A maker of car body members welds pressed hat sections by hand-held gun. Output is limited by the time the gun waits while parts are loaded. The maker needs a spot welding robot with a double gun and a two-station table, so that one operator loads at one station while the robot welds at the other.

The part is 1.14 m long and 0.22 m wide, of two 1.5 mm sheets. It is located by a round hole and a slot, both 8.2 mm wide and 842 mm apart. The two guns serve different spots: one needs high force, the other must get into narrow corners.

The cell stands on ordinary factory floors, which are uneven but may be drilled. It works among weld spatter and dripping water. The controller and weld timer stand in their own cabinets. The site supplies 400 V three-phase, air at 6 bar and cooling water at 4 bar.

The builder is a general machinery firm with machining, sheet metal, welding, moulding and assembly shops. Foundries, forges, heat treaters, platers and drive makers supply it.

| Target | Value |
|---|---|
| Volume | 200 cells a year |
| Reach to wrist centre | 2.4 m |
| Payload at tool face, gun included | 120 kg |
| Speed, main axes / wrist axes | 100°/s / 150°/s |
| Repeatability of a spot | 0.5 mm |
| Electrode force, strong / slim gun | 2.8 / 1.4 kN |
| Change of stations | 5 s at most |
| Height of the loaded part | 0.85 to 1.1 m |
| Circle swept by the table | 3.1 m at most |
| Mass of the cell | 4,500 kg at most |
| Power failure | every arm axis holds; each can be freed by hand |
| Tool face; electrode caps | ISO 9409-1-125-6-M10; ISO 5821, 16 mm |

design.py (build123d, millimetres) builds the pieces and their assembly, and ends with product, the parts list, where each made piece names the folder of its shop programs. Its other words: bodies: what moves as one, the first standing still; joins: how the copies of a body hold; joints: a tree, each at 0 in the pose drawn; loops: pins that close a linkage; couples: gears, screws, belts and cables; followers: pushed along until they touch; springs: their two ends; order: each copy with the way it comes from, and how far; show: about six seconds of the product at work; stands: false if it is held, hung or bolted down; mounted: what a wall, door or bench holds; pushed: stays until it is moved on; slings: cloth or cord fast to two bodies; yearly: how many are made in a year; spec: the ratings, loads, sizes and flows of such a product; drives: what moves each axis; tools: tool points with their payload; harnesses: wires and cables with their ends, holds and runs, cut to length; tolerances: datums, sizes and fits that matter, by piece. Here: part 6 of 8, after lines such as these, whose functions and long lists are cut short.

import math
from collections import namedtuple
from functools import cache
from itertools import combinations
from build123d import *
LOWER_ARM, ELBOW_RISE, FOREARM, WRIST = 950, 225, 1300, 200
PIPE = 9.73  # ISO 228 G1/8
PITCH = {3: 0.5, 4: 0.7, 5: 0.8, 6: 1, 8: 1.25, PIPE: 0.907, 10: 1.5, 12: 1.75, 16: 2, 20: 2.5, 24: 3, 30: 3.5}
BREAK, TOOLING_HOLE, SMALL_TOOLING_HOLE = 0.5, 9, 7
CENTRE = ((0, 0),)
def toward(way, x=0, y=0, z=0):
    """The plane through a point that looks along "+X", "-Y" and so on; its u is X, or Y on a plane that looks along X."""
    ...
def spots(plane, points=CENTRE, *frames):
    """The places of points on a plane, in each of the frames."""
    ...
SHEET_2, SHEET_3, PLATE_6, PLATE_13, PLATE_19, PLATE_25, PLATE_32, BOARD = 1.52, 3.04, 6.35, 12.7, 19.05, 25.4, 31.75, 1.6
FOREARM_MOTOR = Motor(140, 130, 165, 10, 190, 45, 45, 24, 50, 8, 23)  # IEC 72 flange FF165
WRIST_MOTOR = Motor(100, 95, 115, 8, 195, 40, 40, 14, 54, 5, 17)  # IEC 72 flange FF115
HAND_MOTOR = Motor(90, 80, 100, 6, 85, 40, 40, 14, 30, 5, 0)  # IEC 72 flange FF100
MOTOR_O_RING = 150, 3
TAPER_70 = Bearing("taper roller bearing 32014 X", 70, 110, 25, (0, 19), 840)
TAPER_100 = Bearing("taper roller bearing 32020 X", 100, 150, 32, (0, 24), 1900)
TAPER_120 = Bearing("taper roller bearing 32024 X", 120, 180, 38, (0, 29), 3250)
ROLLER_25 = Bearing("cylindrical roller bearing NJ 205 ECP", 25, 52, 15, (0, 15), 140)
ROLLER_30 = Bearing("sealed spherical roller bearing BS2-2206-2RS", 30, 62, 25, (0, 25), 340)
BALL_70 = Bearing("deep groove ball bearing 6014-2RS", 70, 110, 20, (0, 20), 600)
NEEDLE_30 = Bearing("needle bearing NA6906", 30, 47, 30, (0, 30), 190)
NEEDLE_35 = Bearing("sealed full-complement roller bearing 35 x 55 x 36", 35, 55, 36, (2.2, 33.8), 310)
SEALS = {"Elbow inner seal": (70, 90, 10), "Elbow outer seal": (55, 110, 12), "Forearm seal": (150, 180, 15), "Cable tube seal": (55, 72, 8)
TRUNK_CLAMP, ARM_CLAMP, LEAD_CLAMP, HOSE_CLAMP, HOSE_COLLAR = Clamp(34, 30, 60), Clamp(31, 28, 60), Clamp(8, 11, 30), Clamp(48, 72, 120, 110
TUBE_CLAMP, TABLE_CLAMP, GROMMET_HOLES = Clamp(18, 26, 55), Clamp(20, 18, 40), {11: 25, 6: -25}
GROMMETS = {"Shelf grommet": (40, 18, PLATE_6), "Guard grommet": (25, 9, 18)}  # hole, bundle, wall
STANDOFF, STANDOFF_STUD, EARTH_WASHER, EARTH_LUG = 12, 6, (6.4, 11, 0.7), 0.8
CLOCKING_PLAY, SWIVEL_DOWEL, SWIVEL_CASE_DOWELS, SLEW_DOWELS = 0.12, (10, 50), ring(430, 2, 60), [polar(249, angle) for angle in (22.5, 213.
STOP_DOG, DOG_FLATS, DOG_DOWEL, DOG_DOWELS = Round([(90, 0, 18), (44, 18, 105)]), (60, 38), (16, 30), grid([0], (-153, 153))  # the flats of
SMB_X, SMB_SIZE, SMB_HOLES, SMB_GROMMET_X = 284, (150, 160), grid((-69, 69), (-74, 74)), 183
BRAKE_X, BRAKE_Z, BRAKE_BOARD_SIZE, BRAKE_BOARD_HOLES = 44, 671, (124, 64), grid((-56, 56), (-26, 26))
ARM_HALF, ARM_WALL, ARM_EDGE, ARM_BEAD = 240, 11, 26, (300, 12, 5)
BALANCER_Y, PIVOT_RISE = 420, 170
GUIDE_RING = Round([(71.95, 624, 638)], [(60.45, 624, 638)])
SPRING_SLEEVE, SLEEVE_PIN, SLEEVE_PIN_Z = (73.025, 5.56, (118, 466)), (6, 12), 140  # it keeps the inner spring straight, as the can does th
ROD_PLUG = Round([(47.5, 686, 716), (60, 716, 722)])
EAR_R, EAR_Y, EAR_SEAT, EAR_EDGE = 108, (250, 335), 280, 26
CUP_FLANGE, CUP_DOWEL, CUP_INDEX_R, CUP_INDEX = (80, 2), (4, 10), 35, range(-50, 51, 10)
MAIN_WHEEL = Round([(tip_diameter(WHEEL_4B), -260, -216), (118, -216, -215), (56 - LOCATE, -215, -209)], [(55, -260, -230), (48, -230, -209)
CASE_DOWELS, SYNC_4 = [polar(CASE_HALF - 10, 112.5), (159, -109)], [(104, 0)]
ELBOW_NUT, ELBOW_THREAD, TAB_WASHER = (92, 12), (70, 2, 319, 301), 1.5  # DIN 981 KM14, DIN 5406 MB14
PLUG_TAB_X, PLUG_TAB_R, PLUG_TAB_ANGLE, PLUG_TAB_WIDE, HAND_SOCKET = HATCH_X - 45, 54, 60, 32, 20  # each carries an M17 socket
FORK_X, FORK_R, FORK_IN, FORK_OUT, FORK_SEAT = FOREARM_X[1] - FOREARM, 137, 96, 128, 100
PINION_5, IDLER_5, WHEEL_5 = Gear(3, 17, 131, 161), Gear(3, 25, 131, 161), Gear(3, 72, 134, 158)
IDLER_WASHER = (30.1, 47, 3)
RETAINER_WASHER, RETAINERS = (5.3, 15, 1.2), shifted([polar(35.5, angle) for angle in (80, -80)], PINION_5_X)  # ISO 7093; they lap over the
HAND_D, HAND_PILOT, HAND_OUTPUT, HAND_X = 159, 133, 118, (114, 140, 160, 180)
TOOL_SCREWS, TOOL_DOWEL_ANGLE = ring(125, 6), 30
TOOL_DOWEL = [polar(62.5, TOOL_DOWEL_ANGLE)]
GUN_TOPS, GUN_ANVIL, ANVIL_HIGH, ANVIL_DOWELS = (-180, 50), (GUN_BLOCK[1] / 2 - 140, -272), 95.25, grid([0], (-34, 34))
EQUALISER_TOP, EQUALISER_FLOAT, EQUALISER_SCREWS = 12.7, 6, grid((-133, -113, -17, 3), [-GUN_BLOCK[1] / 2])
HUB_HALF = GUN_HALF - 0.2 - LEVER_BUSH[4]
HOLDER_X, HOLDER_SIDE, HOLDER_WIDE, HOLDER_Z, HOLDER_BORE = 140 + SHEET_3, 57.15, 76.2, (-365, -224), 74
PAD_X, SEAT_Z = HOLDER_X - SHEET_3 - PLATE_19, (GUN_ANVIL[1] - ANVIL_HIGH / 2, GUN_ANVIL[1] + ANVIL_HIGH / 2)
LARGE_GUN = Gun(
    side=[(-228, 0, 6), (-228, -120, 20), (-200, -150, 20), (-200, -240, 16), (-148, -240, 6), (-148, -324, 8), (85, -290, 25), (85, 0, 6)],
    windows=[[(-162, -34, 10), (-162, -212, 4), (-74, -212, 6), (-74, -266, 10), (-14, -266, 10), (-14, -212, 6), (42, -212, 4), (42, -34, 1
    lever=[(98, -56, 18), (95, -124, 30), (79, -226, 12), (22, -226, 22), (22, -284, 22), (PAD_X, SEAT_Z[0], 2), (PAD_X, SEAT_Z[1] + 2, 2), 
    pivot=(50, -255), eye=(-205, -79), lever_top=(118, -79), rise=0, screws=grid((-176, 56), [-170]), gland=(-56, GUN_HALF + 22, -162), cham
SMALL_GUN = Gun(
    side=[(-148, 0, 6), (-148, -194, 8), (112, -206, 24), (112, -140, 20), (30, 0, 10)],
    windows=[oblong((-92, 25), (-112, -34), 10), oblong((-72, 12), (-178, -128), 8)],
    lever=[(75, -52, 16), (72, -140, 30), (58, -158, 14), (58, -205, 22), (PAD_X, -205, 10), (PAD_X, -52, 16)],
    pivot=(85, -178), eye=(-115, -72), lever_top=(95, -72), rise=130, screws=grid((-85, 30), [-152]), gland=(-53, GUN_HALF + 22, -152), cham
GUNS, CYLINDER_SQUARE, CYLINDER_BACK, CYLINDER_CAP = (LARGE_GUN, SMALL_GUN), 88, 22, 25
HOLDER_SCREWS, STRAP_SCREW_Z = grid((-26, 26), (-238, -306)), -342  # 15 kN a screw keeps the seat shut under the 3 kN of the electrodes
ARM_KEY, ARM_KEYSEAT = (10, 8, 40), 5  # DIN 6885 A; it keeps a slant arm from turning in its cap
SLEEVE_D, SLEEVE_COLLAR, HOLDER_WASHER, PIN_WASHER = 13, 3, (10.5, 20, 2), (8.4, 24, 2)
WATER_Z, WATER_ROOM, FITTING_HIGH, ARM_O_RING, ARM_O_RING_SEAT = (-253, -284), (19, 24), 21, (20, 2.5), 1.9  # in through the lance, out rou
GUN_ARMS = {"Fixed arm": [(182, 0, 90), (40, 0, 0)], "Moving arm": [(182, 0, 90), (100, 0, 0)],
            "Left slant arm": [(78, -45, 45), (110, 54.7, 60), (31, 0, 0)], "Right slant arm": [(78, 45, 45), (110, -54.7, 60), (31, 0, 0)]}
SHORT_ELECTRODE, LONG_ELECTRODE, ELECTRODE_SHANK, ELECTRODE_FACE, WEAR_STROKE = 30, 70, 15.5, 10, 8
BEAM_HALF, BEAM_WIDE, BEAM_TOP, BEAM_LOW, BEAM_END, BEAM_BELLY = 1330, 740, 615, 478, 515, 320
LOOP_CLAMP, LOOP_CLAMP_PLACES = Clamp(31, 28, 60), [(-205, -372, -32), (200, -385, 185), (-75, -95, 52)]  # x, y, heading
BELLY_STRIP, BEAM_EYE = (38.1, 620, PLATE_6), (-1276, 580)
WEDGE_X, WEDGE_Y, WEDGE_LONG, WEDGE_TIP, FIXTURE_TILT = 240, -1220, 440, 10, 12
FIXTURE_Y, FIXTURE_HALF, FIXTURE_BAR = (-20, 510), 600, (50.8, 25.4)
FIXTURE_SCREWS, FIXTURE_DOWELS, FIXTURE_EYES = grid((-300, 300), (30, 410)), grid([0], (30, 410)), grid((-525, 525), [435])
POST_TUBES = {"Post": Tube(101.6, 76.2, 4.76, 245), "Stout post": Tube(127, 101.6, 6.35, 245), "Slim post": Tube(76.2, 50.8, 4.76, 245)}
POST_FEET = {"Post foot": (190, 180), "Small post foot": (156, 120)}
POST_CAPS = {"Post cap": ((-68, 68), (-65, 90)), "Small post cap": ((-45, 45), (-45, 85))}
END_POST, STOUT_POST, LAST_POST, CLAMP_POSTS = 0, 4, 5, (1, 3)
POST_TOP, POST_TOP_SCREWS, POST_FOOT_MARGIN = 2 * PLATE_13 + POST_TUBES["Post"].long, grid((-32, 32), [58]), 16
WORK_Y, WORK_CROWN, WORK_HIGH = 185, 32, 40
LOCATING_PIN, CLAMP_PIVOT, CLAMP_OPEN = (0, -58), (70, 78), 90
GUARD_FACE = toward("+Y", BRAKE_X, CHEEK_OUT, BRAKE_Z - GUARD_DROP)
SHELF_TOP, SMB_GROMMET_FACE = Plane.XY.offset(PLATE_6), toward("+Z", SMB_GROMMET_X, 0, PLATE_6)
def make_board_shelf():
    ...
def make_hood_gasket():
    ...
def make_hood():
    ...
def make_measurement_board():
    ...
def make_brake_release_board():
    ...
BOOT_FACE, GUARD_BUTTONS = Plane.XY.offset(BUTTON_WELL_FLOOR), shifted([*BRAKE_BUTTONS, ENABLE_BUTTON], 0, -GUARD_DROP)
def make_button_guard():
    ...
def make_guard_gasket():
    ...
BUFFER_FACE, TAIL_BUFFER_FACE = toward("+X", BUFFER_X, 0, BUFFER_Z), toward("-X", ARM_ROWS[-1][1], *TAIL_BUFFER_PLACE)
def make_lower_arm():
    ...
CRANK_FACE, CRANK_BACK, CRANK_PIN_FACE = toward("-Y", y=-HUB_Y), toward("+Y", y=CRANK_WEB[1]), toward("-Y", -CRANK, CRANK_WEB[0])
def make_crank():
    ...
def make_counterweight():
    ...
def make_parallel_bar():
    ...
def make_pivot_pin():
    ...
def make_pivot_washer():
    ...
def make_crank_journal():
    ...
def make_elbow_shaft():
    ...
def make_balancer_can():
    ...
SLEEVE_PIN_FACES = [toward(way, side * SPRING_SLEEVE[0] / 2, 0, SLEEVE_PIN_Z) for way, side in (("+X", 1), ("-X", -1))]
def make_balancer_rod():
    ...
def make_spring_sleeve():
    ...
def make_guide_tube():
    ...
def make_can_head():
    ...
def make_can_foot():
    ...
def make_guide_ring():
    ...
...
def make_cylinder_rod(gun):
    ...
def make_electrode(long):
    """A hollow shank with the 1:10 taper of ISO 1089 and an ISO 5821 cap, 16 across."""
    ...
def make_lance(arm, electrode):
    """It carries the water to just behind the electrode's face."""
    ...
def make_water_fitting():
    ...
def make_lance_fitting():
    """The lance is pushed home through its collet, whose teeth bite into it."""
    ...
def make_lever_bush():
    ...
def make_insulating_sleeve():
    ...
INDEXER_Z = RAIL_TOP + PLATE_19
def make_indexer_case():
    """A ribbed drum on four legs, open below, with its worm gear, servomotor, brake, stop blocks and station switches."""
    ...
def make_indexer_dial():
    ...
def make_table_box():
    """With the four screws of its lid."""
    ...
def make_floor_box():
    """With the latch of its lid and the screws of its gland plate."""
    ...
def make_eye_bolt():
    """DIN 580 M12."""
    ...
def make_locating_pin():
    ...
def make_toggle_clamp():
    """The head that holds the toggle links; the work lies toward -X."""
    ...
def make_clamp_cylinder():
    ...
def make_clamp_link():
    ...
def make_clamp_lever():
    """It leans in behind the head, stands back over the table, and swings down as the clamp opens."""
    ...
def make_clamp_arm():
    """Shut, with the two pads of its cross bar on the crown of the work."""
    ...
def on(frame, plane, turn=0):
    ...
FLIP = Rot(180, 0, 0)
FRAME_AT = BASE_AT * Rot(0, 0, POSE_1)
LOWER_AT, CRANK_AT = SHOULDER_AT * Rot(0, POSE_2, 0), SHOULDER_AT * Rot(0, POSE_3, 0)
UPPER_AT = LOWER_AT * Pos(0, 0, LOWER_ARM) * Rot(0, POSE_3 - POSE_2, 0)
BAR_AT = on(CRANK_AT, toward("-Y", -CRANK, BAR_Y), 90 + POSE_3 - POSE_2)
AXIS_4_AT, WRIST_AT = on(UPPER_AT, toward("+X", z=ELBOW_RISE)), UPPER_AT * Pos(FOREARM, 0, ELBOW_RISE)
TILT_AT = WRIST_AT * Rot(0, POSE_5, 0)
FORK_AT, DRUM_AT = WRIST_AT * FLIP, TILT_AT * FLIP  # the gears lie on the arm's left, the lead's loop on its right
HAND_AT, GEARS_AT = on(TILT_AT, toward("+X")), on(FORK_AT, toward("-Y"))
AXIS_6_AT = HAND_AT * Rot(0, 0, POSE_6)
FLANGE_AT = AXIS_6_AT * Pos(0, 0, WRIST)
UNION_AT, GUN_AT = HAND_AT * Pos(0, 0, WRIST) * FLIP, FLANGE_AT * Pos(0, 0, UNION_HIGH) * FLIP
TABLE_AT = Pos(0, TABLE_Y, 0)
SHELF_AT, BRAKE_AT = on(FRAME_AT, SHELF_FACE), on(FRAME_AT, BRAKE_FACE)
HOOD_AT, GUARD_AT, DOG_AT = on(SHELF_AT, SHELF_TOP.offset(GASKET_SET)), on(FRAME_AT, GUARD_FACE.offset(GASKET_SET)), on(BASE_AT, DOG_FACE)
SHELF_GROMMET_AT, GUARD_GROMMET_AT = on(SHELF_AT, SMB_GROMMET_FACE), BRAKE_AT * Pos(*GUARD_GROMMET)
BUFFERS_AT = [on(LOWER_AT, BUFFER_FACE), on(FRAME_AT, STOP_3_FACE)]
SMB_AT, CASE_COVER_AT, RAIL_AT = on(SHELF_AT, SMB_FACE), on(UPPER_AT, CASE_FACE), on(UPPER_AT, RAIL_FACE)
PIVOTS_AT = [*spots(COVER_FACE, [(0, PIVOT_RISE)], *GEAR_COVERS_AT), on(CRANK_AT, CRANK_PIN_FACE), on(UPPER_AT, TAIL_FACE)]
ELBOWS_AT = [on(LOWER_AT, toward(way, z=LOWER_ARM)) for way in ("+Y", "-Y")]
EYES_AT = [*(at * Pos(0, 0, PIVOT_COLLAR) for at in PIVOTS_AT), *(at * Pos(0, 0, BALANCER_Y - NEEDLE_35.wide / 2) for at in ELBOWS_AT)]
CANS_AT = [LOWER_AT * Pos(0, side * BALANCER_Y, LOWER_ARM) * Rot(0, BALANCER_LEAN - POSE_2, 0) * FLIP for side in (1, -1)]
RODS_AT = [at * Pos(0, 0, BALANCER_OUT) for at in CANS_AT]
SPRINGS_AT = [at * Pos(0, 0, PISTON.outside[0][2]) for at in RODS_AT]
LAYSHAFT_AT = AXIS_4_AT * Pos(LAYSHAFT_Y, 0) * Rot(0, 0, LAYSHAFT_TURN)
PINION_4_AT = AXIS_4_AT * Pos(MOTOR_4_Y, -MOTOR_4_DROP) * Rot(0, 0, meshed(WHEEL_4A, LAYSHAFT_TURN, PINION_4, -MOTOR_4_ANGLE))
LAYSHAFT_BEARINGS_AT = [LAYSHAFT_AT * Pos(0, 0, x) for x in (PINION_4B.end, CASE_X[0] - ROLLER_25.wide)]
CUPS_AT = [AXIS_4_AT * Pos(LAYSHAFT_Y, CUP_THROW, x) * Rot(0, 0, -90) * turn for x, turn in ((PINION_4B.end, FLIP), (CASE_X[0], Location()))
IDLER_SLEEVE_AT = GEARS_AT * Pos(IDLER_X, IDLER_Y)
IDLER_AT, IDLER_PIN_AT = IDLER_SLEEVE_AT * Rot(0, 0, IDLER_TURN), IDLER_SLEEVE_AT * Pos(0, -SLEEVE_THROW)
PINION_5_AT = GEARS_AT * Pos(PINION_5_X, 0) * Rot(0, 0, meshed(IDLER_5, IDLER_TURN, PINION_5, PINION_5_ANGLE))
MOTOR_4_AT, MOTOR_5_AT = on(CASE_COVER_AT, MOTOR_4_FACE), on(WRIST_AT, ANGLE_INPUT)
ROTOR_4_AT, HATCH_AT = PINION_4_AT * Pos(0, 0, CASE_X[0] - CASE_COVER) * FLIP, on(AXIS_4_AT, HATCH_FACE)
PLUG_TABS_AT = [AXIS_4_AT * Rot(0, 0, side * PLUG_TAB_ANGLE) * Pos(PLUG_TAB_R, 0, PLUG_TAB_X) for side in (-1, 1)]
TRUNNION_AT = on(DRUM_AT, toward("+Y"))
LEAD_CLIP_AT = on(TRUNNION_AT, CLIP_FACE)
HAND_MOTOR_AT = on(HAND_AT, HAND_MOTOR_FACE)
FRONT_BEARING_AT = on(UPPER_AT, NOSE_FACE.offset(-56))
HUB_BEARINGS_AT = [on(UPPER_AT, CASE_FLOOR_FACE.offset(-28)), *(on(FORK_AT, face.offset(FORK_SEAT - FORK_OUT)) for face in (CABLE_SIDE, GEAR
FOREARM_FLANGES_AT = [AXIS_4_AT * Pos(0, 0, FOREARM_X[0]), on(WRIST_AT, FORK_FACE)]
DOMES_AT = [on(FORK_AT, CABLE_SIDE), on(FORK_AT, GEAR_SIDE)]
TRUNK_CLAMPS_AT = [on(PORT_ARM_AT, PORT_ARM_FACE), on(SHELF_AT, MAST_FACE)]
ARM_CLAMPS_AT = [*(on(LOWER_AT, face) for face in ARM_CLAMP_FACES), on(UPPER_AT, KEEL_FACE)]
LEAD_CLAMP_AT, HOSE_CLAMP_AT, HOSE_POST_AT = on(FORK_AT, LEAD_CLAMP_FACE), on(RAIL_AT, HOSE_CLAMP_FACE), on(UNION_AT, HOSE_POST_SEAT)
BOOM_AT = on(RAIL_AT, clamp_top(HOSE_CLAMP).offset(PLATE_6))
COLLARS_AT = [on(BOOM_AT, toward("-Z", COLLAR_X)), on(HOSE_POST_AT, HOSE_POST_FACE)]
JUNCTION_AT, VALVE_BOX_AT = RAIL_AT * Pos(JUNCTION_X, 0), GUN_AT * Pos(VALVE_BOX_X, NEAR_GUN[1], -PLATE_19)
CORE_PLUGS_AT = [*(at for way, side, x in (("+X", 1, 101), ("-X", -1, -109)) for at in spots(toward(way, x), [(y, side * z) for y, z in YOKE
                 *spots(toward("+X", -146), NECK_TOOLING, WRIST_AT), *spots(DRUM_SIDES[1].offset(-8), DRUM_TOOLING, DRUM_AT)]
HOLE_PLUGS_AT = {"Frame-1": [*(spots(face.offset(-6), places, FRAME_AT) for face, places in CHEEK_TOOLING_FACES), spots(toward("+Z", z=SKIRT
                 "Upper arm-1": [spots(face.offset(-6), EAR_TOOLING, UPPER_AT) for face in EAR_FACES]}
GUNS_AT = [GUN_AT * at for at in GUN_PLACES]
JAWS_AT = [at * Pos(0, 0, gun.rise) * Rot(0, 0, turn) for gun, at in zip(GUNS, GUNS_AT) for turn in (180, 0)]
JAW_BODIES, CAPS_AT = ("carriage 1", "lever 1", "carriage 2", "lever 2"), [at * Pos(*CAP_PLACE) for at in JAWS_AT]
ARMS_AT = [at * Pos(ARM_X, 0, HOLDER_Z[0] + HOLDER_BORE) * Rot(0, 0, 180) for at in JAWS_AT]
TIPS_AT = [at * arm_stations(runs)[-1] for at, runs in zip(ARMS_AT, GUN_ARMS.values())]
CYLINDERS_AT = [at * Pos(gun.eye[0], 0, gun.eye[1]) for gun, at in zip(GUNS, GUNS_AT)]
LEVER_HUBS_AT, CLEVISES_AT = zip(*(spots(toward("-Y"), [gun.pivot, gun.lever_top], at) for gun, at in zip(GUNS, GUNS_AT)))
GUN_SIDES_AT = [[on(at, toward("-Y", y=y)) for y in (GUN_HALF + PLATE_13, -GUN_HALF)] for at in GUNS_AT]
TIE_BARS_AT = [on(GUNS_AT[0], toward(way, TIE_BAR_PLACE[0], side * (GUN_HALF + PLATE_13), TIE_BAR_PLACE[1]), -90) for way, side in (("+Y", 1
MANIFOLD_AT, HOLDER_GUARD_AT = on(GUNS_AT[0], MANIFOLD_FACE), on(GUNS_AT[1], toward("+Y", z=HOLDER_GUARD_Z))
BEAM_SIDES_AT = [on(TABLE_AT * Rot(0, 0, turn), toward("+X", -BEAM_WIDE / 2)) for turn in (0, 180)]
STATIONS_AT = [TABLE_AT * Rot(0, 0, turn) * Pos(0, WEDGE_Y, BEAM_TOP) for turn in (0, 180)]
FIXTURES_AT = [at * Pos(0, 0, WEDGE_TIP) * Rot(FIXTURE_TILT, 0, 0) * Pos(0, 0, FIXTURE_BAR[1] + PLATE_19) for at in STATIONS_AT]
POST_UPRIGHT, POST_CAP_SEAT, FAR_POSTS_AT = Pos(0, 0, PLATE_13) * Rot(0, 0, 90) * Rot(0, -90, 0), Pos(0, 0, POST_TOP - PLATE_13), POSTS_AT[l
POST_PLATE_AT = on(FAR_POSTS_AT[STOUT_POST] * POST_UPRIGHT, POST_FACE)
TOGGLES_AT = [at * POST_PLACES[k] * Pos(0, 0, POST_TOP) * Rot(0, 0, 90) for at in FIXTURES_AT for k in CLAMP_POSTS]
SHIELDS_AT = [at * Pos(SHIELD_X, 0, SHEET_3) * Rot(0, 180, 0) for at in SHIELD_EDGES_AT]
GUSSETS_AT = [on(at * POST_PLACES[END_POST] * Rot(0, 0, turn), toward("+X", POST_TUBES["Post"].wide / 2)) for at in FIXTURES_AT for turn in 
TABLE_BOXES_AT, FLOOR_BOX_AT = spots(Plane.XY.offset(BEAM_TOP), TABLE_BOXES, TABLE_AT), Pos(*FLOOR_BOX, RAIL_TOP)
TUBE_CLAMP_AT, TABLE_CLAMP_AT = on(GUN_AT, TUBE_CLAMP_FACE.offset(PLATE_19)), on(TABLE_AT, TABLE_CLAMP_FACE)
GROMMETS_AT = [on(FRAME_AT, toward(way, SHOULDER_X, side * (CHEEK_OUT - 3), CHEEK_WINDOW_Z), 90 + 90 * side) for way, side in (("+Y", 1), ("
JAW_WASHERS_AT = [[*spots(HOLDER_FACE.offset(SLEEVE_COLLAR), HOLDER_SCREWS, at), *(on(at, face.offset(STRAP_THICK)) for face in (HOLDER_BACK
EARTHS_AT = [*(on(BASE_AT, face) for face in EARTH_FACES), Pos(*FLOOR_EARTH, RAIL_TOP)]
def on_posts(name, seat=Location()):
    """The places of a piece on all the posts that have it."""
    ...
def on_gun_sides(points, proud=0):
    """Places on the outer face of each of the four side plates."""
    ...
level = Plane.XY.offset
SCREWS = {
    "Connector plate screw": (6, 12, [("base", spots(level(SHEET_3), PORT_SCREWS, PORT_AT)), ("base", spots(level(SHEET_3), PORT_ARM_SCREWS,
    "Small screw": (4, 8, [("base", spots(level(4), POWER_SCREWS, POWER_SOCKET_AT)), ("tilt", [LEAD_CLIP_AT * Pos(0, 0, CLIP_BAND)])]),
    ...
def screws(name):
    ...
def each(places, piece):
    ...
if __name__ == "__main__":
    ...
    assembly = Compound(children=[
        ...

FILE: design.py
        SHELF_AT * make_board_shelf(),  # Board shelf-1
        HOOD_AT * make_hood(),  # Hood-1
        on(SHELF_AT, SHELF_TOP) * make_hood_gasket(),  # Hood gasket-1
        SHELF_GROMMET_AT * make_grommet(*GROMMETS["Shelf grommet"]),  # Shelf grommet-1
        SMB_AT * Pos(0, 0, STANDOFF) * make_measurement_board(),  # Measurement board-1
        BRAKE_AT * Pos(0, 0, STANDOFF) * make_brake_release_board(),  # Brake release board-1
        GUARD_AT * make_button_guard(),  # Button guard-1
        on(FRAME_AT, GUARD_FACE) * make_guard_gasket(),  # Guard gasket-1
        GUARD_GROMMET_AT * make_grommet(*GROMMETS["Guard grommet"]),  # Guard grommet-1
        *each(spots(BOOT_FACE, GUARD_BUTTONS, GUARD_AT), make_button_boot()),  # Button boot
        *each(spots(Plane.XY, SMB_HOLES, SMB_AT) + spots(Plane.XY, BRAKE_BOARD_HOLES, BRAKE_AT), make_standoff()),  # Standoff
        *each(TRUNK_CLAMPS_AT, make_clamp(TRUNK_CLAMP)),  # Trunk clamp
        *each(GROMMETS_AT, make_window_grommet()),  # Window grommet
        LOWER_AT * make_lower_arm(),  # Lower arm-1
        *each(BUFFERS_AT, make_arm_buffer()),  # Arm buffer
        on(LOWER_AT, TAIL_BUFFER_FACE) * make_tail_buffer(),  # Tail buffer-1
        *each(ARM_CLAMPS_AT, make_clamp(ARM_CLAMP)),  # Arm clamp
        CRANK_AT * make_crank(),  # Crank-1
        on(CRANK_AT, CRANK_BACK) * make_crank_journal(),  # Crank journal-1
        on(CRANK_AT, CRANK_BACK.offset(6)) * make_inner_ring(BALL_70),  # Crank bearing inner-1
        on(CRANK_AT, CRANK_BACK.offset(6)) * make_outer_ring(BALL_70),  # Crank bearing outer-1
        CRANK_AT * make_counterweight(),  # Counterweight-1
        BAR_AT * make_parallel_bar(),  # Parallel bar-1
        *each(PIVOTS_AT, make_pivot_pin()),  # Pivot pin
        *each(EYES_AT, make_inner_ring(NEEDLE_35)),  # Pivot bearing inner
        *each(EYES_AT, make_outer_ring(NEEDLE_35)),  # Pivot bearing outer
        *each(spots(level(NEEDLE_35.wide), CENTRE, *EYES_AT), make_pivot_washer()),  # Pivot washer
        *each(ELBOWS_AT, make_elbow_shaft()),  # Elbow shaft
        *each(spots(level(EAR_SEAT), CENTRE, *ELBOWS_AT), make_inner_ring(TAPER_70)),  # Elbow bearing inner
        *each(spots(level(EAR_SEAT), CENTRE, *ELBOWS_AT), make_outer_ring(TAPER_70)),  # Elbow bearing outer
        *each(spots(level(EAR_SEAT + TAPER_70.wide), CENTRE, *ELBOWS_AT), make_tab_washer()),  # Elbow tab washer
        *each(spots(level(EAR_SEAT + TAPER_70.wide + TAB_WASHER), CENTRE, *ELBOWS_AT), make_lock_nut()),  # Elbow lock nut
        *each(spots(level(EAR_SEAT - 14), CENTRE, *ELBOWS_AT), make_seal(*SEALS["Elbow inner seal"])),  # Elbow inner seal
        *each([at * Pos(0, 0, EAR_Y[1] - 1) * FLIP for at in ELBOWS_AT], make_seal(*SEALS["Elbow outer seal"])),  # Elbow outer seal
        *each(CANS_AT, make_balancer_can()),  # Balancer can
        *each(CANS_AT, make_can_head()),  # Can head
        *each(CANS_AT, make_can_foot()),  # Can foot
        *each([on(at, toward("-Y", y=PLATE_32 / 2), 90) for at in CANS_AT], make_can_eye()),  # Can eye
        *each(CANS_AT, make_guide_tube()),  # Guide tube
        *each(CANS_AT, make_guide_bush()),  # Guide bush
        *each(CANS_AT, make_guide_ring()),  # Guide ring
        *each(spots(level(GUIDE_RING.bore[0][2] + 0.1), CENTRE, *CANS_AT), make_circlip()),  # Guide circlip
        *each(RODS_AT, make_piston()),  # Piston
        *each(RODS_AT, make_balancer_rod()),  # Balancer rod
        *each(RODS_AT, make_spring_sleeve()),  # Spring sleeve
        *each([on(at, face.offset(-SLEEVE_PIN[1] - 0.3)) for at in RODS_AT for face in SLEEVE_PIN_FACES], make_pin(*SLEEVE_PIN)),  # Sleeve pin
        *each(RODS_AT, make_rod_plug()),  # Rod plug
        *each(spots(level(ROD_PLUG.outside[-1][2] + 17), CENTRE, *RODS_AT), make_pin(16, -40)),  # Rod stud
        *each([on(at, toward("-Y", 0, PLATE_32 / 2, LOWER_ARM - PIVOT_RISE), -90) for at in RODS_AT], make_rod_eye()),  # Rod eye
        *each(SPRINGS_AT, make_outer_spring()),  # Outer spring
        *each(SPRINGS_AT, make_inner_spring()),  # Inner spring
        UPPER_AT * make_upper_arm(),  # Upper arm-1
        *each(CORE_PLUGS_AT, make_core_plug(TOOLING_HOLE)),  # Core plug
        *each([at * FLIP for faces in HOLE_PLUGS_AT.values() for places in faces for at in places], make_core_plug(TOOLING_HOLE)),  # Hole plug
        *each(spots(toward("-X", -125.5), DRUM_BACK_TOOLING, TILT_AT), make_core_plug(SMALL_TOOLING_HOLE)),  # Small core plug
        CASE_COVER_AT * make_case_cover(),  # Case cover-1
        MOTOR_4_AT * make_stator(FOREARM_MOTOR),  # Forearm motor stator-1
        ROTOR_4_AT * make_rotor(FOREARM_MOTOR),  # Forearm motor rotor-1
        MOTOR_4_AT * make_brake(FOREARM_MOTOR),  # Forearm motor brake-1
        MOTOR_4_AT * make_resolver(FOREARM_MOTOR),  # Forearm motor resolver-1
        MOTOR_5_AT * make_stator(WRIST_MOTOR),  # Wrist motor stator-1
        MOTOR_5_AT * make_rotor(WRIST_MOTOR),  # Wrist motor rotor-1
        MOTOR_5_AT * make_brake(WRIST_MOTOR),  # Wrist motor brake-1
        MOTOR_5_AT * make_resolver(WRIST_MOTOR),  # Wrist motor resolver-1
        PINION_4_AT * make_motor_pinion(),  # Motor pinion-1
        LAYSHAFT_AT * make_first_wheel(),  # First wheel-1
        LAYSHAFT_AT * make_layshaft(),  # Layshaft-1
        on(LAYSHAFT_AT, LAYSHAFT_KEY_FACE) * make_key(*LAYSHAFT_KEY),  # Layshaft key-1
        *each(LAYSHAFT_BEARINGS_AT, make_inner_ring(ROLLER_25)),  # Layshaft bearing inner
        *each(LAYSHAFT_BEARINGS_AT, make_outer_ring(ROLLER_25)),  # Layshaft bearing outer
        *each(CUPS_AT, make_bearing_cup()),  # Bearing cup
        *each(spots(level(-CUP_DOWEL[1]), [(CUP_INDEX_R, 0)], *CUPS_AT), make_pin(*CUP_DOWEL)),  # Cup dowel
        *each(spots(CASE_FACE.offset(-12), CASE_DOWELS, UPPER_AT), make_pin(8, 24)),  # Case dowel
        AXIS_4_AT * make_main_wheel(),  # Main wheel-1
        *each([AXIS_4_AT * Pos(0, 0, MAIN_WHEEL.outside[1][2]), on(DRUM_AT, DRUM_SIDES[0])], make_preload_shim()),  # Preload shim
        AXIS_4_AT * make_cable_tube(),  # Cable tube-1
        AXIS_4_AT * make_cable_bush(),  # Cable bush-1
        on(CASE_COVER_AT, CASE_COVER_FACE.offset(-1)) * FLIP * make_seal(*SEALS["Cable tube seal"]),  # Cable tube seal-1
        AXIS_4_AT * make_tube_shaft(),  # Tube shaft-1
        FRONT_BEARING_AT * make_inner_ring(TAPER_120),  # Front bearing inner-1
        FRONT_BEARING_AT * make_outer_ring(TAPER_120),  # Front bearing outer-1
        *each(HUB_BEARINGS_AT, make_inner_ring(TAPER_100)),  # Hub bearing inner
        *each(HUB_BEARINGS_AT, make_outer_ring(TAPER_100)),  # Hub bearing outer
        on(UPPER_AT, NOSE_FACE.offset(-1)) * FLIP * make_seal(*SEALS["Forearm seal"]),  # Forearm seal-1
        AXIS_4_AT * make_shaft_flange(),  # Shaft flange-1
        AXIS_4_AT * make_forearm_grommet(),  # Forearm grommet-1
        *each(FOREARM_FLANGES_AT, make_forearm_flange()),  # Forearm flange
        AXIS_4_AT * make_forearm_tube(),  # Forearm tube-1
        *each(PLUG_TABS_AT, make_plug_tab()),  # Plug tab
        PLUG_TABS_AT[0] * Pos(0, 0, SHEET_3) * make_socket(HAND_SOCKET),  # Hand power socket-1
        PLUG_TABS_AT[1] * Pos(0, 0, SHEET_3) * make_socket(HAND_SOCKET),  # Hand signal socket-1
        PLUG_TABS_AT[0] * make_socket_nut(HAND_SOCKET),  # Hand power socket nut-1
        PLUG_TABS_AT[1] * make_socket_nut(HAND_SOCKET),  # Hand signal socket nut-1
        HATCH_AT * make_forearm_hatch(),  # Forearm hatch-1
        RAIL_AT * make_hose_rail(),  # Hose rail-1
        HOSE_CLAMP_AT * make_clamp(HOSE_CLAMP),  # Hose clamp-1
        BOOM_AT * make_hose_boom(),  # Hose boom-1
        *each(COLLARS_AT, make_hose_collar()),  # Hose collar
        JUNCTION_AT * make_junction_box(),  # Junction box-1
        FORK_AT * make_wrist_fork(),  # Wrist fork-1
        DOMES_AT[0] * make_wrist_dome(),  # Wrist dome-1
        DOMES_AT[1] * make_wrist_cover(),  # Wrist cover-1
        FORK_AT * make_angle_case(),  # Angle gear case-1
        PINION_5_AT * make_angle_output(),  # Angle gear output-1
        MOTOR_5_AT * make_input_pinion(WRIST_MOTOR, 26, 20, ANGLE_REACH),  # Angle gear input-1
        PINION_5_AT * make_pinion_shaft(),  # Pinion shaft-1
        on(PINION_5_AT, PINION_KEY_FACE) * make_key(*PINION_KEY),  # Pinion key-1
        PINION_5_AT * Pos(0, 0, FORK_OUT - ROLLER_30.wide) * make_inner_ring(ROLLER_30),  # Pinion bearing inner-1
        PINION_5_AT * Pos(0, 0, FORK_OUT - ROLLER_30.wide) * make_outer_ring(ROLLER_30),  # Pinion bearing outer-1
        *each(spots(GEAR_SIDE, RETAINERS, FORK_AT), make_washer(*RETAINER_WASHER)),  # Retainer washer
        IDLER_AT * make_idler(),  # Idler-1
        IDLER_PIN_AT * make_idler_pin(),  # Idler pin-1
        IDLER_SLEEVE_AT * make_idler_sleeve(),  # Idler sleeve-1
        IDLER_AT * Pos(0, 0, FORK_OUT) * make_washer(*IDLER_WASHER),  # Idler washer-1
        IDLER_AT * Pos(0, 0, IDLER_5.start) * make_inner_ring(NEEDLE_30),  # Idler bearing inner-1
        IDLER_AT * Pos(0, 0, IDLER_5.start) * make_outer_ring(NEEDLE_30),  # Idler bearing outer-1
        LEAD_CLAMP_AT * make_clamp(LEAD_CLAMP),  # Lead clamp-1
        *each([at * Pos(0, 0, FORK_IN - FORK_OUT) * FLIP for at in DOMES_AT], make_seal(*SEALS["Barrel seal"])),  # Barrel seal
        DRUM_AT * make_tilt_housing(),  # Tilt housing-1
        on(DRUM_AT, toward("-Y")) * make_tilt_wheel(),  # Tilt wheel-1
        TRUNNION_AT * make_trunnion(),  # Trunnion-1
        LEAD_CLIP_AT * make_lead_clip(),  # Lead clip-1
        HAND_AT * make_hand_adapter(),  # Hand adapter-1
        HAND_MOTOR_AT * make_stator(HAND_MOTOR),  # Hand motor stator-1
        HAND_MOTOR_AT * make_rotor(HAND_MOTOR),  # Hand motor rotor-1
        HAND_MOTOR_AT * make_brake(HAND_MOTOR),  # Hand motor brake-1
        HAND_MOTOR_AT * make_resolver(HAND_MOTOR),  # Hand motor resolver-1
        HAND_AT * make_hand_case(),  # Hand reducer case-1
        AXIS_6_AT * make_hand_output(),  # Hand reducer output-1
        HAND_MOTOR_AT * make_input_pinion(HAND_MOTOR, 26, 18, 51),  # Hand reducer input-1
        FLANGE_AT * make_tool_flange(),  # Tool flange-1
        *[at * Rot(0, 0, TOOL_DOWEL_ANGLE) * make_diamond_pin(10, 24, 13) for at in spots(level(-11), TOOL_DOWEL, FLANGE_AT, GUN_AT * FLIP)],  # Tool dowel
        GUN_AT * Pos(0, 0, -PLATE_19) * make_gun_plate(),  # Gun plate-1
        FLANGE_AT * FLIP * make_union_rotor(),  # Rotary union rotor-1
        UNION_AT * make_union_stator(),  # Rotary union stator-1
        HAND_AT * Pos(0, 0, HAND_X[2]) * make_union_stop(),  # Union stop-1
        HOSE_POST_AT * make_hose_post(),  # Hose post-1
        VALVE_BOX_AT * make_valve_box(),  # Valve box-1
        TUBE_CLAMP_AT * make_clamp(TUBE_CLAMP),  # Tube clamp-1
        *each(spots(level(EQUALISER_TOP - 11), GUN_TOP_DOWELS[:1], *GUNS_AT), make_pin(10, 30)),  # Gun dowel
        *each(spots(level(EQUALISER_TOP - 11), GUN_TOP_DOWELS[1:], *GUNS_AT), make_diamond_pin(10, 30, 19)),  # Gun diamond pin
        *each(GUN_SIDES_AT[0], make_gun_side()),  # Gun side
        *each(GUN_SIDES_AT[1], make_small_gun_side()),  # Small gun side
        *each(TIE_BARS_AT, make_tie_bar()),  # Tie bar

        MANIFOLD_AT * make_water_manifold(),  # Water manifold-1
        HOLDER_GUARD_AT * make_holder_guard(),  # Holder guard-1
        *each(GUNS_AT, make_equaliser_base()),  # Equaliser base
        *each(GUNS_AT, make_equaliser_carriage()),  # Equaliser carriage
        *each([at * Pos(GUN_ANVIL[0], 0, GUN_ANVIL[1]) for at in JAWS_AT[1::2]], make_anvil()),  # Anvil
        *each(sum(on_gun_sides(side_dowels, -30), []), make_pin(10, 30)),  # Anvil dowel
        *each([pin for gun, at in zip(GUNS, GUNS_AT) for pin in spots(toward("-Y"), side_pins(gun), at)], make_gun_pin()),  # Gun pin
        *each(sum(on_gun_sides(side_pins), []), make_washer(*PIN_WASHER)),  # Gun pin washer
        GUNS_AT[0] * make_transformer(),  # Transformer-1
        GUNS_AT[1] * make_small_transformer(),  # Small transformer-1
        CYLINDERS_AT[0] * make_cylinder_barrel(LARGE_GUN),  # Cylinder barrel-1
        CYLINDERS_AT[0] * make_cylinder_rod(LARGE_GUN),  # Cylinder rod-1
        CYLINDERS_AT[1] * make_cylinder_barrel(SMALL_GUN),  # Small cylinder barrel-1
        CYLINDERS_AT[1] * make_cylinder_rod(SMALL_GUN),  # Small cylinder rod-1
        *each(spots(level(-20), CENTRE, *CLEVISES_AT), make_pin(16, 40)),  # Clevis pin
        on(GUNS_AT[0], toward("-Y", y=PLATE_19 / 2)) * make_gun_lever(),  # Gun lever-1
        on(GUNS_AT[1], toward("-Y", y=PLATE_19 / 2)) * make_small_gun_lever(),  # Small gun lever-1
        *each(LEVER_HUBS_AT, make_lever_hub()),  # Lever hub
        *each([at * turn * Pos(0, 0, HUB_HALF) for at in LEVER_HUBS_AT for turn in (Location(), FLIP)], make_lever_bush()),  # Lever bush
        *each(spots(toward("+X", PAD_X, 0, GUN_ANVIL[1]), CENTRE, *JAWS_AT[1::2]), make_lever_pad()),  # Lever pad
        *each(spots(toward("+X", HOLDER_X - SHEET_3), CENTRE, *JAWS_AT), make_insulator()),  # Insulator
        *each(JAWS_AT, make_arm_holder()),  # Arm holder
        *each(CAPS_AT, make_arm_cap()),  # Arm cap
        *each(spots(level(ARM_O_RING_SEAT / 2), CENTRE, *ARMS_AT), make_o_ring(*ARM_O_RING)),  # Arm O-ring
        *each(JAWS_AT, make_shunt()),  # Shunt
        *each(spots(HOLDER_FACE, HOLDER_SCREWS, *JAWS_AT), make_insulating_sleeve()),  # Insulating sleeve
        *each(sum(JAW_WASHERS_AT, []), make_washer(*HOLDER_WASHER)),  # Holder washer
        *each([on(at, face) for at in JAWS_AT for face in WATER_FACES], make_water_fitting()),  # Water fitting
        *each(spots(LANCE_FACE, CENTRE, *JAWS_AT), make_lance_fitting()),  # Lance fitting
        *each(spots(ARM_KEY_FACE, CENTRE, *ARMS_AT[2:]), make_key(*ARM_KEY)),  # Arm key
        ARMS_AT[0] * make_lance("Fixed arm", SHORT_ELECTRODE),  # Fixed lance-1
        ARMS_AT[1] * make_lance("Moving arm", LONG_ELECTRODE),  # Moving lance-1
        ARMS_AT[2] * make_lance("Left slant arm", SHORT_ELECTRODE),  # Left slant lance-1
        ARMS_AT[3] * make_lance("Right slant arm", SHORT_ELECTRODE),  # Right slant lance-1
        ARMS_AT[0] * make_fixed_arm(),  # Fixed arm-1
        ARMS_AT[1] * make_moving_arm(),  # Moving arm-1
        ARMS_AT[2] * make_left_slant_arm(),  # Left slant arm-1
        ARMS_AT[3] * make_right_slant_arm(),  # Right slant arm-1
        *each([TIPS_AT[k] for k in (0, 2, 3)], make_electrode(SHORT_ELECTRODE)),  # Short electrode
        TIPS_AT[1] * make_electrode(LONG_ELECTRODE),  # Long electrode-1
        TABLE_AT * Pos(0, 0, INDEXER_Z) * make_indexer_case(),  # Indexer case-1
        TABLE_AT * Pos(0, 0, INDEXER_Z) * make_indexer_dial(),  # Indexer dial-1
        TABLE_AT * Pos(0, 0, BEAM_LOW) * make_beam_hub(),  # Beam hub-1
        *each(BEAM_SIDES_AT, make_beam_side()),  # Beam side
        *each([on(at, toward("-Z", y=BEAM_LOW + 2 + BELLY_STRIP[0] / 2), 90) for at in BEAM_SIDES_AT], make_belly_strip()),  # Belly strip
        *each([on(TABLE_AT * Rot(0, 0, turn), toward("-Y", y=y)) for turn in (0, 180) for y in (BEAM_BELLY + 80, BEAM_HALF - 2)], make_beam_rib()),  # Beam rib
        TABLE_AT * Pos(0, 0, BEAM_UNDER) * make_beam_top(),  # Beam top-1
        *each([on(at, toward("+X", x - PLATE_13 / 2)) for at in STATIONS_AT for x in (-WEDGE_X, WEDGE_X)], make_fixture_wedge()),  # Fixture wedge
        *each(spots(level(-PLATE_19 - FIXTURE_BAR[1]), [(0, y) for _, y in FIXTURE_SCREWS[:2]], *FIXTURES_AT), make_fixture_bar()),  # Fixture bar
        *each(spots(level(-PLATE_19), CENTRE, *FIXTURES_AT), make_fixture_plate()),  # Fixture plate
        *each(on_posts("Post foot"), make_post_foot("Post foot")),  # Post foot
        *each(on_posts("Small post foot"), make_post_foot("Small post foot")),  # Small post foot
        *each(on_posts("Post", POST_UPRIGHT), make_post("Post")),  # Post
        *each(on_posts("Stout post", POST_UPRIGHT), make_post("Stout post")),  # Stout post
        *each(on_posts("Slim post", POST_UPRIGHT), make_post("Slim post")),  # Slim post
        *each(on_posts("Post cap", POST_CAP_SEAT), make_post_cap("Post cap")),  # Post cap
        *each(on_posts("Small post cap", POST_CAP_SEAT), make_post_cap("Small post cap")),  # Small post cap
        POST_PLATE_AT * make_post_plate(),  # Post plate-1
        *each(GUSSETS_AT, make_post_gusset()),  # Post gusset
        *each(SHIELDS_AT, make_spatter_shield()),  # Spatter shield
        *each(spots(level(-35), FIXTURE_DOWELS, *FIXTURES_AT), make_pin(10, 30)),  # Fixture dowel
        *each(spots(level(PLATE_13 - 30), POST_DOWELS, *FIXTURES_AT), make_pin(10, 30)),  # Post dowel
        *each(spots(Plane.XY, FIXTURE_EYES, *FIXTURES_AT) + spots(toward("-Z", *BEAM_EYE), CENTRE, *BEAM_SIDES_AT), make_eye_bolt()),  # Eye bolt
        *each(TOGGLES_AT, make_toggle_clamp()),  # Toggle clamp
        *each(TOGGLES_AT, make_clamp_arm()),  # Clamp arm
        *each(TOGGLES_AT, make_clamp_lever()),  # Clamp lever
        *each(TOGGLES_AT, make_clamp_link()),  # Clamp link
        *each(TOGGLES_AT, make_clamp_cylinder()),  # Clamp cylinder
        *each([at * POST_PLACES[k] * Pos(*LOCATING_PIN, POST_TOP - 12) for at in FIXTURES_AT for k in (END_POST, STOUT_POST)], make_locating_pin()),  # Locating pin
        *each([at * Pos(0, WORK_Y, POST_TOP) for at in FIXTURES_AT], make_workpiece()),  # Workpiece
        *each(TABLE_BOXES_AT, make_table_box()),  # Table valve box
        TABLE_CLAMP_AT * make_clamp(TABLE_CLAMP),  # Table clamp-1
        FLOOR_BOX_AT * make_floor_box(),  # Floor terminal box-1
        *each(EARTHS_AT, make_washer(*EARTH_WASHER)),  # Earth lock washer
        *screws("Connector plate screw"),  # Connector plate screw
        *screws("Small screw"),  # Small screw
        *screws("Hatch screw"),  # Hatch screw
        *screws("Swivel case screw"),  # Swivel case screw
        *screws("Slew ring screw"),  # Slew ring screw
        *screws("Swivel output screw"),  # Swivel output screw
        *screws("Shoulder output screw"),  # Shoulder output screw
        *screws("Gear cover screw"),  # Gear cover screw
        *screws("Main motor screw"),  # Main motor screw
        *screws("Hood screw"),  # Hood screw
        *screws("Shelf screw"),  # Shelf screw
        *screws("Guard screw"),  # Guard screw
        *screws("Stop housing screw"),  # Stop housing screw
        *screws("Stop buffer screw"),  # Stop buffer screw
        *screws("Bonding screw"),  # Bonding screw
        *screws("Board screw"),  # Board screw
        *screws("Trunk clamp screw"),  # Trunk clamp screw
        *screws("Arm clamp screw"),  # Arm clamp screw
        *screws("Tube clamp screw"),  # Tube clamp screw
        *screws("Buffer screw"),  # Buffer screw
        *screws("Counterweight screw"),  # Counterweight screw
        *screws("Pivot screw"),  # Pivot screw
        *screws("Elbow screw"),  # Elbow screw
        *screws("Case cover screw"),  # Case cover screw
        *screws("Wrist motor screw"),  # Wrist motor screw
        *screws("Forearm motor screw"),  # Forearm motor screw
        *screws("Main wheel screw"),  # Main wheel screw
        *screws("Forearm screw"),  # Forearm screw
        *screws("Rail screw"),  # Rail screw
        *screws("Hose clamp screw"),  # Hose clamp screw
        *screws("Table clamp screw"),  # Table clamp screw
        *screws("Loop clamp screw"),  # Loop clamp screw
        *screws("Collar screw"),  # Collar screw
        *screws("Plate screw"),  # Plate screw
        *screws("Sheet screw"),  # Sheet screw
        *screws("Cap screw"),  # Cap screw
        *screws("Angle gear screw"),  # Angle gear screw
        *screws("Retainer screw"),  # Retainer screw
        *screws("Idler screw"),  # Idler screw
        *screws("Tilt wheel screw"),  # Tilt wheel screw
        *screws("Trunnion screw"),  # Trunnion screw
        *screws("Wrist cover screw"),  # Wrist cover screw
        *screws("Hand motor screw"),  # Hand motor screw
        *screws("Hand case screw"),  # Hand case screw
        *screws("Tool flange screw"),  # Tool flange screw
        *screws("Gun plate screw"),  # Gun plate screw
        *screws("Equaliser screw"),  # Equaliser screw
        *screws("Gun fitting screw"),  # Gun fitting screw
        *screws("Manifold screw"),  # Manifold screw
        *screws("Union stop screw"),  # Union stop screw
        *screws("Dome screw"),  # Dome screw
        *screws("Gun side screw"),  # Gun side screw
        *screws("Gun pin screw"),  # Gun pin screw
        *screws("Holder screw"),  # Holder screw
        *screws("Shunt screw"),  # Shunt screw
        *screws("Indexer screw"),  # Indexer screw
        *screws("Fixture screw"),  # Fixture screw
        *screws("Post screw"),  # Post screw
        *screws("Toggle clamp screw"),  # Toggle clamp screw
        *screws("Earth screw"),  # Earth screw
        *screws("Terminal box screw"),  # Terminal box screw
    ])


# ---------------------------------------------------------------- Pieces
IRON, GREY_IRON, CAST_ALUMINIUM, ALUMINIUM = "ductile iron", "cast iron", "aluminium A356", "aluminium 6061-T6"
MILD, TOUGH, ALLOY, GEAR_STEEL, BRONZE = "mild steel S235", "structural steel S355", "alloy steel 42CrMo4", "case-hardening steel 16MnCr5", "phosphor bronze"
WHITE, DARK, GREEN, YELLOW, GREY = "#f1efe8 paint", "#17171a paint", "#5d7d5a paint", "#eeb019 paint", "#d3d6da paint"
MADE = {
    (GREY_IRON, DARK): ["Base"],
    (GREY_IRON, WHITE): ["Counterweight"],
    (IRON, WHITE): ["Frame", "Gear cover", "Lower arm", "Crank", "Parallel bar", "Upper arm", "Wrist fork", "Tilt housing"],
    (CAST_ALUMINIUM, WHITE): ["Hood", "Case cover", "Wrist cover", "Wrist dome"],
    (MILD, GREEN): ["Floor rail", "Cross tube", "Link tube", "Sleeper", "Robot plate", "Deck plate", "Table bed", "Side guard", "Front guard", "Foot lug", "Rail cap", "Sleeper cap"],
    (MILD, YELLOW): ["Beam hub", "Beam side", "Beam rib", "Beam top", "Fixture wedge", "Fixture bar", *POST_FEET, *POST_TUBES, *POST_CAPS, "Post gusset", "Belly strip"],
    (MILD, DARK): ["Hose rail", "Fixture plate"],
    (MILD, WHITE): ["Plug tab", "Holder guard"],
    (MILD, "zinc steel"): ["Connector plate", "Base bracket", "Board shelf", "Hose post", "Union stop", "Crush tube"],
    (ALUMINIUM, DARK): ["Hose boom"],
    (ALUMINIUM, WHITE): ["Button guard", "Forearm hatch"],
    ("rubber EPDM", "black rubber"): ["Hood gasket", "Guard gasket"],
    (TOUGH, "blackened steel"): ["Stop housing"],
    ("steel DC01", "steel"): ["Preload shim"],
    (TOUGH, DARK): ["Balancer can", "Can head", "Can foot", "Can eye", "Guide tube", "Rod eye", "Gun lever", "Small gun lever", "Lever pad", "Lever hub"],
    (TOUGH, "chrome"): ["Balancer rod", "Piston", "Rod plug"],
    (TOUGH, WHITE): ["Shaft flange", "Forearm flange", "Forearm tube", "Hand adapter"],
    (ALLOY, "blackened steel"): ["Pivot pin", "Pivot washer", "Crank journal", "Elbow shaft", "Tube shaft", "Cable tube", "Trunnion", "Idler pin", "Tool flange", "Gun pin", "Stop dog",
                                 "Bearing cup", "Idler sleeve"],
    (GEAR_STEEL, "steel"): ["Motor pinion", "First wheel", "Layshaft", "Main wheel", "Pinion shaft", "Idler", "Tilt wheel"],
    (BRONZE, "bronze"): ["Guide bush", "Guide ring"],
    ("spring steel", "blackened steel"): ["Outer spring", "Inner spring"],
    ("acetal (POM)", "white plastic"): ["Spring sleeve", "Cable bush"],
    (ALUMINIUM, "aluminium"): ["Gun plate", "Gun side", "Small gun side", "Anvil", "Tie bar", "Spatter shield", "Post plate"],
    ("phenolic laminate", "brown plastic"): ["Insulator"],
    ("copper", "tin"): ["Arm holder"],
    ("brass C360", "tin"): ["Arm cap"],
    ("copper CuCr1Zr", "copper"): ["Fixed arm", "Moving arm"],  # aged after bending
    ("copper", "copper"): ["Left slant arm", "Right slant arm"],
    ("FR4", "green plastic"): ["Measurement board", "Brake release board"],
}


def point(frame, x=0, y=0, z=0):
    return [round(v, 4) for v in (frame * Pos(x, y, z)).position]


def way(frame, x=0, y=0, z=1):
    return [round(v, 8) for v in ((frame * Pos(x, y, z)).position - frame.position).normalized()]


def thread(d, pitch, start, end, male=True):
    return {"male": male, "d": d, "pitch": pitch, "from": [0, 0, start], "to": [0, 0, end]}


def taps(cuts):
    return [{"male": False, "d": cut.size, "pitch": PITCH[cut.size], "from": point(at), "to": point(at, z=-cut.depth)} for cut in cuts if cut.kind == "tap" for at in spots(cut.plane, cut.at)]


def bought(name, grams, finish="steel", material="steel", **more):
    return {"bought": name, "grams": grams, "finish": finish, "material": material, **more}


def motor_pieces(piece, name, grams, finish):
    return {f"{piece} {part}": bought(name, round(grams * share), "steel" if part == "rotor" else finish) for part, share in (("stator", 0.58), ("rotor", 0.2), ("brake", 0.15), ("resolver", 0.07))}


SLEW = "crossed roller slewing ring 474 x 614 x 56, both rims ground, 32 holes outside and 32 M12 inside, sealed on top"
SWIVEL = "hollow cycloidal reducer of size 320 for building in, without main bearings, with lip seal and drain port, 159:1, 3140 Nm"
SHOULDER = "cycloidal reducer RV-500N class, 159:1, 4900 Nm, with main bearings and lip seal"
ANGLE = "right-angle hypoid gearbox 20:1, 200 Nm, hollow shaft 24"
HAND = "cycloidal reducer RV-42N class, 81:1, 410 Nm, with main bearings and lip seal"
CYLINDER = "tandem air cylinder 80 x 40 with rear eye, clevis and reed switch, 5.5 kN at 6 bar"
SMALL_CYLINDER = "air cylinder 80 x 28 with rear eye, clevis and reed switch, 3 kN at 6 bar"
UNION = "robot swivel for ISO 9409-1-125, endless: three channels G1/2 for air and water, three slip rings 630 V 70 A, eight for signals"
EQUALISER = "twin-rod guided air cylinder 32 x 12, 580 N at 6 bar"
INDEXER = "rotary index table 500 with worm gearbox, 1.5 kW servomotor, brake, resolver, two end stops and two station switches, 1200 Nm"
TOGGLE = "pneumatic toggle clamp with air cylinder 40, hand lever and arm, 120 Nm"
SOCKETS = {"Weld socket": ("round power socket M40, 4 poles, 630 V 70 A", 50), "Signal socket": ("round signal socket M23, 12 poles", 25),
           "Hose coupling": ("bulkhead hose coupling M20 x 1.5 for 10 tube", 20),
           "Hand power socket": ("round power socket M17, 7 poles, 630 V 14 A", HAND_SOCKET), "Hand signal socket": ("round signal socket M17, 8 poles", HAND_SOCKET)}
BEARINGS = {"Crank bearing": BALL_70, "Pivot bearing": NEEDLE_35, "Elbow bearing": TAPER_70, "Layshaft bearing": ROLLER_25, "Front bearing": TAPER_120,
            "Hub bearing": TAPER_100, "Pinion bearing": ROLLER_30, "Idler bearing": NEEDLE_30}
PIECES = {
    **{name: {"folder": name.lower().replace(" ", "_"), "material": material, "finish": finish} for (material, finish), names in MADE.items() for name in names},
    **{name: {"bought": f"ISO4762 M{d}x{length}"} for name, (d, length, _) in SCREWS.items()},
    **{f"{name} {part}": bought(bearing.name, round(bearing.grams * share), material="bearing steel 100Cr6") for name, bearing in BEARINGS.items() for part, share in (("inner", 0.68), ("outer", 0.32))},
    **{name: bought("{} seal {} x {} x {}".format("face" if name == "Barrel seal" else "rotary shaft", *size), (size[1] ** 2 - size[0] ** 2) * size[2] // 1000, "black rubber", "rubber NBR") for name, size in SEALS.items()},
    **motor_pieces("Main motor", "AC servomotor 400 V 6 kW, 32 Nm at standstill, 3000 rpm, with 24 V brake and resolver", 27500, DARK),
    **motor_pieces("Forearm motor", "AC servomotor 400 V 3 kW, 28 Nm at standstill, 1000 rpm, with 24 V brake and resolver", 16500, DARK),
    **motor_pieces("Wrist motor", "AC servomotor 400 V 2.5 kW, 14 Nm at standstill, 2200 rpm, with 24 V brake and resolver", 10500, DARK),
    **motor_pieces("Hand motor", "AC servomotor 400 V 1.2 kW, 5 Nm at standstill, 3000 rpm, with 24 V brake and resolver", 4600, DARK),
    "Slew outer ring": bought(SLEW, 22000), "Slew inner ring": bought(SLEW, 21000, threads=taps(SLEW_TAPS)),
    "Swivel reducer case": bought(SWIVEL, 24000, threads=taps(SWIVEL_CASE_CUTS)), "Swivel reducer output": bought(SWIVEL, 55000, threads=taps(SWIVEL_TAPS)), "Swivel reducer input": bought(SWIVEL, 650),
    "Shoulder reducer case": bought(SHOULDER, 17500), "Shoulder reducer output": bought(SHOULDER, 39000), "Shoulder reducer input": bought(SHOULDER, 650),
    "Angle gear case": bought(ANGLE, 5200, "aluminium", threads=taps(ANGLE_TAPS)), "Angle gear output": bought(ANGLE, 1500), "Angle gear input": bought(ANGLE, 280),
    "Hand reducer case": bought(HAND, 2000, WHITE), "Hand reducer output": bought(HAND, 4200, threads=taps(HAND_TAPS)), "Hand reducer input": bought(HAND, 120),
    "Motor O-ring": {"bought": "ORING {}x{}".format(*MOTOR_O_RING)}, "Arm O-ring": {"bought": "ORING {}x{}".format(*ARM_O_RING)},
    "Anchor bolt": {"bought": "ISO4017 M24x70"}, "Rod stud": {"bought": "ROD M16x40"}, "Holder washer": {"bought": "ISO7089 M10"}, "Foot nut": {"bought": "ISO4035 M24"},
    "Sleeve pin": {"bought": "ISO2338 6x12"}, "Clevis pin": {"bought": "ISO2338 16x40"}, "Case dowel": {"bought": "ISO2338 8x24"},
    **{name: {"bought": "ISO2338 {}x{}".format(*size)} for name, size in (("Stop dowel", DOG_DOWEL), ("Cup dowel", CUP_DOWEL))},
    "Swivel dowel": bought("diamond locating pin {} x {}, hardened".format(*SWIVEL_DOWEL), 26), "Gun diamond pin": bought("diamond locating pin 10 x 30, hardened", 14),
    "Tool dowel": bought("diamond locating pin 10 x 24, hardened", 12),
    **{f"{name} dowel": {"bought": "ISO2338 10x30"} for name in ("Anvil", "Gun", "Fixture", "Post")},
    "Locating pin": bought("bullet-nosed locating pin 8 x 24, hardened", 8),
    "Eye bolt": bought("lifting eye bolt DIN 580 M12", 170, "blackened steel", threads=[thread(12, 1.75, 0, -18)]),
    "Elbow tab washer": bought("lock washer DIN 5406 MB14", 33), "Idler washer": bought("hardened thrust washer WS 81106, 30 x 47 x 3", 24, material="bearing steel 100Cr6"),
    "Earth lock washer": bought("serrated lock washer for M6, 6.4 x 11 x 0.7", 0.35, "zinc steel", "spring steel"),
    "Gun pin washer": bought("large or penny washer M8, 24 x 2", 6, "zinc steel"), "Retainer washer": bought("large or penny washer M5, 15 x 1.2", 1.5, "zinc steel"),
    "Insulating sleeve": bought("glass-epoxy bolt insulating sleeve for M10, 13 x 60, with collar", 8, "brown plastic", "FR4"),
    **{name: bought("push-in fitting G1/8, 8 mm tube, straight, 10 bar", 17, "nickel", "brass", threads=[thread(PIPE, PITCH[PIPE], 0, -6)]) for name in ("Water fitting", "Drain fitting")},
    "Lance fitting": bought("round push-in fitting with hexagon socket G1/8, 6 mm tube, 10 bar", 10, "nickel", "brass", threads=[thread(PIPE, PITCH[PIPE], 0, -6)]),
    **{name.replace("arm", "lance"): bought("PTFE hose 6 x 4, cut to length", 13, "white plastic", "PTFE", flexible=True) for name in GUN_ARMS},
    "Elbow lock nut": bought("lock nut KM14, M70x2", 240, threads=[thread(70, 2, 0, ELBOW_NUT[1], False)]),
    "Guide circlip": bought("internal circlip DIN 472 72 x 2.5", 18, "blackened steel", "spring steel", flexible=True),
    "Lever bush": bought("flanged composite bush 20 x 23 x 21.5, flange 30", 20), "Arm key": bought("parallel key DIN 6885 A 10 x 8 x 40", 24),
    "Layshaft key": bought("parallel key DIN 6885 A 8 x 7 x 32", 13), "Pinion key": bought("parallel key DIN 6885 A 8 x 7 x 50", 21),
    "Oil plug": bought("screw plug DIN 908 G1/8 with seal", 7, "zinc steel", threads=[thread(PIPE, PITCH[PIPE], 0, -8)]),
    "Taper plug": bought("screw plug DIN 906 R1/8", 4, "zinc steel", threads=[thread(PIPE, PITCH[PIPE], 0, -8)]),
    "Core plug": bought("cup plug 9 x 6", 1.5, "zinc steel"), "Small core plug": bought("cup plug 7 x 6", 1, "zinc steel"),
    "Hole plug": bought("flush blanking plug 9 x 6", 0.2, "#f1efe8 plastic", "PP"),
    "Standoff": bought("male-female hexagon standoff M3 x 12 + 6", 3, "brass", "brass", threads=[thread(3, 0.5, 0, -STANDOFF_STUD), thread(3, 0.5, STANDOFF, STANDOFF - 7, False)]),
    "Arm buffer": bought("polyurethane buffer 220 x 70 x 40 on a steel plate", 1400, "#c8861e plastic", "polyurethane"),
    "Tail buffer": bought("polyurethane buffer 70 x 30 on a steel plate with M10 stud", 220, "#c8861e plastic", "polyurethane", threads=[thread(10, 1.5, 0, -ARM_WALL)]),
    "Stop buffer": bought("polyurethane buffer 40 x 15 on a steel plate, tapped M8", 60, "#c8861e plastic", "polyurethane", threads=[thread(8, 1.25, 0, 11, False)]),
    "Shoulder buffer": bought("polyurethane buffer 80 x 40 on a steel plate with M12 stud, 100 kN", 330, "white plastic", "polyurethane", threads=[thread(12, 1.75, 0, -20)]),
    **{name: bought(f"cable clamp DIN 3015, {clamp.bore}", round(clamp.bore * clamp.long * clamp.high / 360), "white plastic" if clamp is HOSE_CLAMP else "black plastic", "PP")
       for name, clamp in (("Trunk clamp", TRUNK_CLAMP), ("Arm clamp", ARM_CLAMP), ("Hose clamp", HOSE_CLAMP), ("Tube clamp", TUBE_CLAMP), ("Table clamp", TABLE_CLAMP), ("Loop clamp", LOOP_CLAMP))},
    "Lead clamp": bought(f"cable clamp DIN 3015, {LEAD_CLAMP.bore}", 20, "black plastic", "PP"), "Lead clip": bought("cushioned cable clip DIN 3016, 8", 4, "zinc steel"),
    "Hose collar": bought("split conduit clamp, size 36, with foot", 190, "#e08a3c paint", "aluminium", threads=taps(COLLAR_TAPS)),
